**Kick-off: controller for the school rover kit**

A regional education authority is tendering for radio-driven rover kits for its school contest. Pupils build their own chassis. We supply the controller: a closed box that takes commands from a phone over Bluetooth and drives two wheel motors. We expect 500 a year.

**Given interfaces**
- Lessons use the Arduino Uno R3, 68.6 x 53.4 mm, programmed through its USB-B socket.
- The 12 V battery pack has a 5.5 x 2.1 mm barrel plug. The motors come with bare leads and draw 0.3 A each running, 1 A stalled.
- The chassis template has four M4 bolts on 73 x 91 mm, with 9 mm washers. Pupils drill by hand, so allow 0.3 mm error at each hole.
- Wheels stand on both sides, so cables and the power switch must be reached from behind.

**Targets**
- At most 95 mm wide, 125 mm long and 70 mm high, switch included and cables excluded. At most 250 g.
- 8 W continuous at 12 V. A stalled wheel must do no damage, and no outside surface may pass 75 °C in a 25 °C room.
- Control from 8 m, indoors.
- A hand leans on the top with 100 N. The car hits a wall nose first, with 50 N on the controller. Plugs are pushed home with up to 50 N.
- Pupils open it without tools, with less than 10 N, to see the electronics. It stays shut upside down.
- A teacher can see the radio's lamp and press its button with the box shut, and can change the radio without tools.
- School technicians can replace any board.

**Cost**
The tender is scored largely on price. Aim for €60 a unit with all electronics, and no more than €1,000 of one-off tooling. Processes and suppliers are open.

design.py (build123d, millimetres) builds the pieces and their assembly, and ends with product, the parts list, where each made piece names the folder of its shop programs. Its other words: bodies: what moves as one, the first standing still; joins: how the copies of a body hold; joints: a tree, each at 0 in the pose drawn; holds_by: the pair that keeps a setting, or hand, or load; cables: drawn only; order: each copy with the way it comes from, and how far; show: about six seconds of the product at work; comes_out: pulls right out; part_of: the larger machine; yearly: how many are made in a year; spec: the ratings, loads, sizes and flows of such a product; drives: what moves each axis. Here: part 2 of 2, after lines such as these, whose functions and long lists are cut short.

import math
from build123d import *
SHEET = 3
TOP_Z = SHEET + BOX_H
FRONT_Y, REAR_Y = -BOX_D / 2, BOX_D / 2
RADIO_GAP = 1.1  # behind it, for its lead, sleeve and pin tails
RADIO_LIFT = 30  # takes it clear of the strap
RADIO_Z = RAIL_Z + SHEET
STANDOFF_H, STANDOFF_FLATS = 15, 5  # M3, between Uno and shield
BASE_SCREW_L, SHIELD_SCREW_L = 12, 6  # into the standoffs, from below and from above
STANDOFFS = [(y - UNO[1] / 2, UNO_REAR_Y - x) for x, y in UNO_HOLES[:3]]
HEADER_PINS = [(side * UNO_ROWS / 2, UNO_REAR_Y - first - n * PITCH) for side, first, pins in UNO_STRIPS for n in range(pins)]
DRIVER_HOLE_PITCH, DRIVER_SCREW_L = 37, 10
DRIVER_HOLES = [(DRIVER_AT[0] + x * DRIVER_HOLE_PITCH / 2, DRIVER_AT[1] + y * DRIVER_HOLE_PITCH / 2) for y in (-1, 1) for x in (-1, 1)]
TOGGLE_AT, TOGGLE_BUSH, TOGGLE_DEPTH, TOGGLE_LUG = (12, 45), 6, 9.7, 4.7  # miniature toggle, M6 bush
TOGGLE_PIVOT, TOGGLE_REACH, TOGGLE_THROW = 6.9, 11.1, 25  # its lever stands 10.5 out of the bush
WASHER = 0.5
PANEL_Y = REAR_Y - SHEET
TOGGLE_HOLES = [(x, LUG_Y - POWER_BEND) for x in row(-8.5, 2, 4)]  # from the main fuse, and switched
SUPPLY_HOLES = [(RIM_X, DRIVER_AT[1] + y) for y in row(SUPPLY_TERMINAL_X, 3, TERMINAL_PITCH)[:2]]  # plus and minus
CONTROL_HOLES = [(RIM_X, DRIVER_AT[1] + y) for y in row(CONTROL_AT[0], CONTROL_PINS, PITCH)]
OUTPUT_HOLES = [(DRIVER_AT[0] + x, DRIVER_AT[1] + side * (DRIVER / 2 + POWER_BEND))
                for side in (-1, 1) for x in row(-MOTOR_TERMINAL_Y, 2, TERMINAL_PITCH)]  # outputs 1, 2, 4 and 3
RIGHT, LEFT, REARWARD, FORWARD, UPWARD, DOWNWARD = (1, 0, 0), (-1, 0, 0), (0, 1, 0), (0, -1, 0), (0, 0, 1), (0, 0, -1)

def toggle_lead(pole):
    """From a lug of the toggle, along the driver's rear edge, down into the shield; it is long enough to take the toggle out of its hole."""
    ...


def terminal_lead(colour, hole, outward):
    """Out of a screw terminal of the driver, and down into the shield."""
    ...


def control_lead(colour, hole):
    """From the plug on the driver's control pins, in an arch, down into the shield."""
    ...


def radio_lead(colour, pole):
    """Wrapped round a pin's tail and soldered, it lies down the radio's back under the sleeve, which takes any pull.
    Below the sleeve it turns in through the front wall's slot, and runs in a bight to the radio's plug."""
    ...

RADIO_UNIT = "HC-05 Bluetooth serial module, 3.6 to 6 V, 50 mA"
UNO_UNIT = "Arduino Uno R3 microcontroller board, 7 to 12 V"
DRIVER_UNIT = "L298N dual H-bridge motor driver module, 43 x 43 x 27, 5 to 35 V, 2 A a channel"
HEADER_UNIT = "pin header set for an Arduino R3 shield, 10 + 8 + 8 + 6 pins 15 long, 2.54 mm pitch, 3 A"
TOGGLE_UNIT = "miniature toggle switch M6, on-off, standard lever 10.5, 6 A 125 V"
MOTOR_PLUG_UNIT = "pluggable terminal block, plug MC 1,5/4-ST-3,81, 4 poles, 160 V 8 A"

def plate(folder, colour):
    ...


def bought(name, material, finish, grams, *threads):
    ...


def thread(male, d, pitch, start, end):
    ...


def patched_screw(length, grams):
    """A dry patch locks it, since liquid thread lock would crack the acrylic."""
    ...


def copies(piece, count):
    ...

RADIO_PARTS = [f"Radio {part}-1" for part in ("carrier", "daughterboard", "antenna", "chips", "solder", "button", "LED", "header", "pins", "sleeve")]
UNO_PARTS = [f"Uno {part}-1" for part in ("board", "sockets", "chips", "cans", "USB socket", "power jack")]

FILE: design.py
DRIVER_PARTS = [f"Driver {part}-1" for part in ("board", "heat sink", "chips", "leads", "capacitors", "LED", "terminals", "clamps")]
SOCKETS = ["Radio socket-1", "Battery socket-1", "Motor socket-1"]
HEADER_PARTS = ["Header bars-1", *copies("Header pin", len(HEADER_PINS))]
SPACERS = copies("Spacer", len(STANDOFFS) + len(DRIVER_HOLES))
WALLS = ["Front wall-1", "Rear wall-1", *copies("Side wall", 2)]

product = {
    "name": "Cube controller",
    "yearly": 500,
    "part_of": "radio-driven rover kit",
    # Bought boards are drawn by their larger parts, and the pins of sockets in one with their insulator
    "pieces": {
        "Base": plate("base", "black"),
        "Lid": plate("lid", "black"),
        "Side wall": plate("side_wall", "white"),
        "Front wall": plate("front_wall", "white"),
        "Rear wall": plate("rear_wall", "white"),
        "Cradle rail": plate("cradle_rail", "white"),
        "Cradle floor": plate("cradle_floor", "white"),
        "Cradle strap": plate("cradle_strap", "white"),
        "Carrier shield": {"folder": "carrier_shield", "material": "FR4", "finish": "green plastic"},
        "Sink guard": {"folder": "sink_guard", "material": "PA12", "finish": "white plastic"},
        "Cradle pad": bought("self-adhesive polyethylene foam pad 10 x 5, 5 thick", "foam", "white foam", 0.02),
        "Radio carrier": bought(RADIO_UNIT, "FR4", "#2a6658 plastic", 1.8),
        "Radio daughterboard": bought(RADIO_UNIT, "FR4", "#1f8058 plastic", 0.5),
        "Radio antenna": bought(RADIO_UNIT, "copper", "gold", 0.1),
        "Radio chips": bought(RADIO_UNIT, "epoxy", "#303030 plastic", 0.3),
        "Radio solder": bought(RADIO_UNIT, "tin", "tin", 0.1),
        "Radio button": bought(RADIO_UNIT, "stainless steel", "nickel", 0.1),
        "Radio LED": bought(RADIO_UNIT, "epoxy", "#e8b8a8 plastic", 0.01),
        "Radio header": bought(RADIO_UNIT, "PBT", "black plastic", 0.14),
        "Radio pins": bought(RADIO_UNIT, "brass", "tin", 0.27),
        "Radio sleeve": bought(RADIO_UNIT, "PVC", "clear", 0.3),
        "Uno board": bought(UNO_UNIT, "FR4", "#0f62a8 plastic", 12),
        "Uno sockets": bought(UNO_UNIT, "PBT", "black plastic", 3),
        "Uno chips": bought(UNO_UNIT, "epoxy", "#303030 plastic", 4),
        "Uno cans": bought(UNO_UNIT, "aluminium", "aluminium", 1.5),
        "Uno USB socket": bought(UNO_UNIT, "steel", "nickel", 3),
        "Uno power jack": bought(UNO_UNIT, "PBT", "black plastic", 1.5),
        "Header bars": bought(HEADER_UNIT, "PBT", "black plastic", 0.6),
        "Header pin": bought(HEADER_UNIT, "brass", "gold", 0.05),
        "Driver board": bought(DRIVER_UNIT, "FR4", "#c41e1e plastic", 5.5),
        "Driver heat sink": bought(DRIVER_UNIT, "aluminium 6063-T6", "black anodised aluminium", 7),
        "Driver chips": bought(DRIVER_UNIT, "epoxy", "#303030 plastic", 2.2),
        "Driver leads": bought(DRIVER_UNIT, "copper", "tin", 4.5),
        "Driver capacitors": bought(DRIVER_UNIT, "aluminium", "aluminium", 1.5),
        "Driver LED": bought(DRIVER_UNIT, "epoxy", "red plastic", 0.01),
        "Driver terminals": bought(DRIVER_UNIT, "PA66", "#1c74d0 plastic", 1.7),
        "Driver clamps": bought(DRIVER_UNIT, "brass", "tin", 3),
        "Control plug": bought("crimp housing 1 x 6 with contacts, 2.54 mm pitch, 3 A", "PBT", "black plastic", 0.6),
        "Radio socket": bought("JST XH board socket B4B-XH-A, 4 poles, 3 A", "PA66", "#eee8d8 plastic", 0.4),
        "Radio plug": bought("JST XH plug XHP-4 with crimp contacts, 4 poles, 3 A", "PA66", "#eee8d8 plastic", 0.4),
        "Battery socket": bought("DC-005 barrel socket 5.5 x 2.1, board mounting, 24 V 2.5 A", "PBT", "black plastic", 1.65),
        "Motor socket": bought("pluggable terminal block, board socket MC 1,5/4-G-3,81, 4 poles, 160 V 8 A", "PBT", "#3a9a50 plastic", 1.2),
        "Motor plug": bought(MOTOR_PLUG_UNIT, "PA66", "#3a9a50 plastic", 1.4),
        "Motor plug clamps": bought(MOTOR_PLUG_UNIT, "brass", "tin", 1.6),
        "Toggle case": bought(TOGGLE_UNIT, "bakelite", "#1c4fa0 plastic", 1.5),
        "Toggle bush": bought(TOGGLE_UNIT, "brass", "nickel", 1.5, thread(True, TOGGLE_BUSH, 0.75, 0, 9)),
        "Toggle lug": bought(TOGGLE_UNIT, "brass", "tin", 0.06),
        "Toggle lever": bought(TOGGLE_UNIT, "brass", "chrome", 0.9),
        "Toggle tab washer": bought(TOGGLE_UNIT, "steel", "nickel", 0.35),
        "Toggle lock washer": bought(TOGGLE_UNIT, "steel", "nickel", 0.17),
        "Toggle nut": bought(TOGGLE_UNIT, "brass", "nickel", 0.4, thread(False, TOGGLE_BUSH, 0.75, SHEET + 2 * WASHER, SHEET + 2 * WASHER + 2)),
        "Base screw": bought("countersunk slotted screw DIN 963 M3 x 12, nylon", "PA66", "white plastic", 0.1, thread(True, 3, 0.5, -BASE_SCREW_L, -1.5)),
        "Spacer": bought("self-retaining round spacer for M3, 3 long, outside 6, nylon", "PA6", "white plastic", 0.07),
        "Rest": {"bought": "FOOT 8x3"},
        "Standoff": bought("hexagon standoff M3 x 15, female-female, 5 across flats, aluminium", "aluminium 6061-T6", "aluminium", 0.65, thread(False, 3, 0.5, 0, STANDOFF_H)),
        "Shield screw": patched_screw(SHIELD_SCREW_L, 0.65),
        "Driver screw": patched_screw(DRIVER_SCREW_L, 0.8),
        "Driver nut": {"bought": "ISO4032 M3"},
    },
    "bodies": {"box": ["Base-1"], "lid": ["Lid-1"], "radio": RADIO_PARTS, "toggle": ["Toggle lever-1"]},
    "joins": [
        # Solvent cement on the butt faces; the pad and the rest stick by their own adhesive.
        *[[wall, "Base-1", "glue"] for wall in WALLS],
        *[[end, side, "glue"] for end in WALLS[:2] for side in WALLS[2:]],
        *[[rail, other, "glue"] for rail in copies("Cradle rail", 2) for other in ("Front wall-1", "Cradle floor-1", "Cradle strap-1")],
        ["Cradle floor-1", "Front wall-1", "glue"],
        ["Cradle pad-1", "Cradle strap-1", "glue"],
        ["Rest-1", "Base-1", "glue"],
        *[[part, "Carrier shield-1", "solder"] for part in (*HEADER_PARTS[1:], *SOCKETS)],
        # These come so from their makers, soldered by tails that are left out
        *[[part, "Driver board-1", "solder"] for part in DRIVER_PARTS[1:-1]],
        *[[part, "Uno board-1", "solder"] for part in UNO_PARTS[1:]],
        *[[pin, "Uno sockets-1", "press"] for pin in HEADER_PARTS[1:]],
        *[[f"{name} plug-1", f"{name} socket-1", "press"] for name in ("Radio", "Motor")],
        ["Control plug-1", "Driver leads-1", "press"],
    ],
    "joints": [
        # The lid is guided for its own thickness only
        {"name": "lid", "type": "slide", "on": "box", "moves": "lid", "at": [0, 0, TOP_Z], "axis": UPWARD, "range": [0, 45], "comes_out": True,
         "holds_by": ["Lid-1", "Side wall-1"]},
        # The radio's lead rides up the front wall's slot and takes its slack from the bight.
        {"name": "radio", "type": "slide", "on": "box", "moves": "radio", "at": [0, FRONT_Y - RADIO_GAP, RADIO_Z], "axis": UPWARD, "range": [0, RADIO_LIFT], "comes_out": True,
         "holds_by": ["Cradle pad-1", "Radio sleeve-1"]},
        {"name": "power", "type": "hinge", "on": "box", "moves": "toggle", "at": [TOGGLE_AT[0], PANEL_Y + TOGGLE_PIVOT, TOGGLE_AT[1]], "axis": RIGHT, "range": [0, TOGGLE_THROW],
         "holds_by": ["Toggle lever-1", "Toggle bush-1"]},
    ],
    "drives": [],  # the gear motors and wheels are items of their own in the kit, and sit on the chassis
    # Rails and what they feed:
    #   12 V, 0.8 A running and 2.2 A at peak: battery holder on the chassis > battery socket > main fuse F1, 1.85 A >
    #     toggle, the hard stop > the driver's supply terminal. A reversed battery flows through the driver's flyback diodes and trips F1.
    #   12 V, 0.2 A: toggle > fuse F4 and diode > the Uno's VIN.
    #   5 V, 50 mA: the Uno's regulator > radio plug > radio. The driver's logic has its own regulator.
    #   Left motor: bridge A (speed D11, direction D12 and D13) > fuse F2 > motor plug, poles 3 and 4.
    #   Right motor: bridge B (speed D9, direction D8 and D10) > fuse F3 > motor plug, poles 1 and 2.
    #     A motor takes 0.3 A running and 1 A stalled. F2 and F3 hold 0.4 A at 50 C and trip at 0.92 A even when cold,
    #     so each stalled motor is cut off by itself in about half a minute; they reset once the motor is let go.
    #     The sink is near 75 C when running (1.6 W) and under 95 C when a stall is cut off; the lid above it stays under 65 C. The sink's guard isn't counted.
    #   Radio: transmit > D2; D3 > divider of 1k and 2k > receive. There are no brakes, encoders or sensors.
    # The battery's and the motors' leads belong to those items. Sleeves on the toggle's lugs and ferrules in the clamps aren't drawn
    "cables": [
        *[toggle_lead(pole) for pole in range(len(TOGGLE_HOLES))],
        *[terminal_lead(colour, hole, RIGHT) for colour, hole in zip(("red", "black"), SUPPLY_HOLES)],
        *[terminal_lead(colour, hole, FORWARD) for colour, hole in zip(("blue", "yellow"), OUTPUT_HOLES[:2])],
        *[terminal_lead(colour, hole, REARWARD) for colour, hole in zip(("green", "orange"), OUTPUT_HOLES[2:])],
        *[control_lead(colour, hole) for colour, hole in zip(("brown", "orange", "yellow", "green", "blue", "purple"), CONTROL_HOLES)],
        *[radio_lead(colour, pole) for pole, colour in enumerate(("red", "black", "yellow", "green"))],
    ],
    # The box is cemented empty and cures for a day. The boards are wired and tried on the bench, and go in as one;
    # with the plugs and the toggle's nut off, three screws under the base let them out again.
    "order": [
        {"group": "strap", "steps": [
            {"put": ["Cradle strap-1"]},
            {"put": ["Cradle pad-1"], "from": REARWARD, "travel": 10}]},
        {"group": "front", "steps": [
            {"put": ["Front wall-1"]},
            {"put": copies("Cradle rail", 2), "from": FORWARD, "travel": 15},
            {"put": ["Cradle floor-1"], "from": FORWARD, "travel": 15},
            {"put": ["@strap"], "from": FORWARD, "travel": 15}]},
        {"group": "driver", "steps": [
            {"put": DRIVER_PARTS},
            {"put": ["Sink guard-1"], "from": UPWARD, "travel": 35},
            {"put": copies("Driver screw", 4), "from": UPWARD, "travel": 35},
            {"put": SPACERS[3:], "from": DOWNWARD, "travel": 10}]},
        {"group": "shield", "steps": [
            {"put": ["Carrier shield-1"]},
            {"put": HEADER_PARTS, "from": DOWNWARD, "travel": 10},
            {"put": SOCKETS, "from": UPWARD, "travel": 20},
            {"put": ["@driver"], "from": UPWARD, "travel": 25},
            {"put": copies("Driver nut", 4), "from": DOWNWARD, "travel": 15},
            {"put": ["Control plug-1"], "from": UPWARD, "travel": 25},
            {"put": copies("Shield screw", 3), "from": UPWARD, "travel": 35},
            {"put": copies("Standoff", 3), "from": DOWNWARD, "travel": 15}]},
        {"group": "boards", "steps": [
            {"put": UNO_PARTS},
            {"put": ["@shield"], "from": UPWARD, "travel": 20}]},
        {"group": "case", "steps": [
            {"put": ["Base-1"]},
            {"put": ["Rear wall-1"], "from": UPWARD, "travel": 20},
            {"put": ["@front"], "from": UPWARD, "travel": 65},
            {"put": copies("Side wall", 2), "from": UPWARD, "travel": 65},
            {"put": ["Rest-1"], "from": UPWARD, "travel": 60},
            {"put": copies("Base screw", 3), "from": DOWNWARD, "travel": 15},
            {"put": SPACERS[:3], "from": UPWARD, "travel": 60},
            {"put": ["@boards"], "from": UPWARD, "travel": 65}]},
        {"put": ["@case"]},
        # The toggle hangs on its leads from the shield.
        {"put": ["Toggle case-1", "Toggle bush-1", "Toggle lever-1", *copies("Toggle lug", 2)], "path": [[0, -9.5, 0], [0, 0, 1.5], [0, -10.5, 0], [0, 0, 30]]},
        *[{"put": [f"Toggle {part}-1"], "from": REARWARD, "travel": 25} for part in ("tab washer", "lock washer", "nut")],
        # The radio's plug hangs on its lead, and is passed in through the window before the radio goes down.
        {"put": RADIO_PARTS, "from": UPWARD, "travel": 45},
        {"put": ["Radio plug-1"], "from": UPWARD, "travel": 35},
        {"put": ["Motor plug-1", "Motor plug clamps-1"], "from": REARWARD, "travel": 20},
        {"put": ["Lid-1"], "from": UPWARD, "travel": 15},
    ],
    "show": [
        {"move": {"lid": 45}, "seconds": 1.2},
        {"move": {"radio": RADIO_LIFT}, "seconds": 0.7},
        {"move": {"radio": 0}, "seconds": 0.7},
        {"move": {"power": TOGGLE_THROW}, "seconds": 0.4},
        {"light": True, "seconds": 1.5},
        {"move": {"lid": 0}, "seconds": 1.2},
        {"move": {"power": 0}, "seconds": 0.4},
    ],
    "spec": {"grams": 178, "volts": 12, "watts": 8, "loads": [
        {"on": "Lid-1", "newtons": 100, "way": DOWNWARD, "at": [0, 0, TOP_Z]},  # a hand leaning on it
        {"on": "Cradle strap-1", "newtons": 50, "way": REARWARD},  # the car runs into something
        {"on": "Motor socket-1", "newtons": 50, "way": FORWARD},  # a plug pushed home
        {"on": "Battery socket-1", "newtons": 30, "way": FORWARD},
        {"on": "Uno USB socket-1", "newtons": 35, "way": FORWARD}]},
}
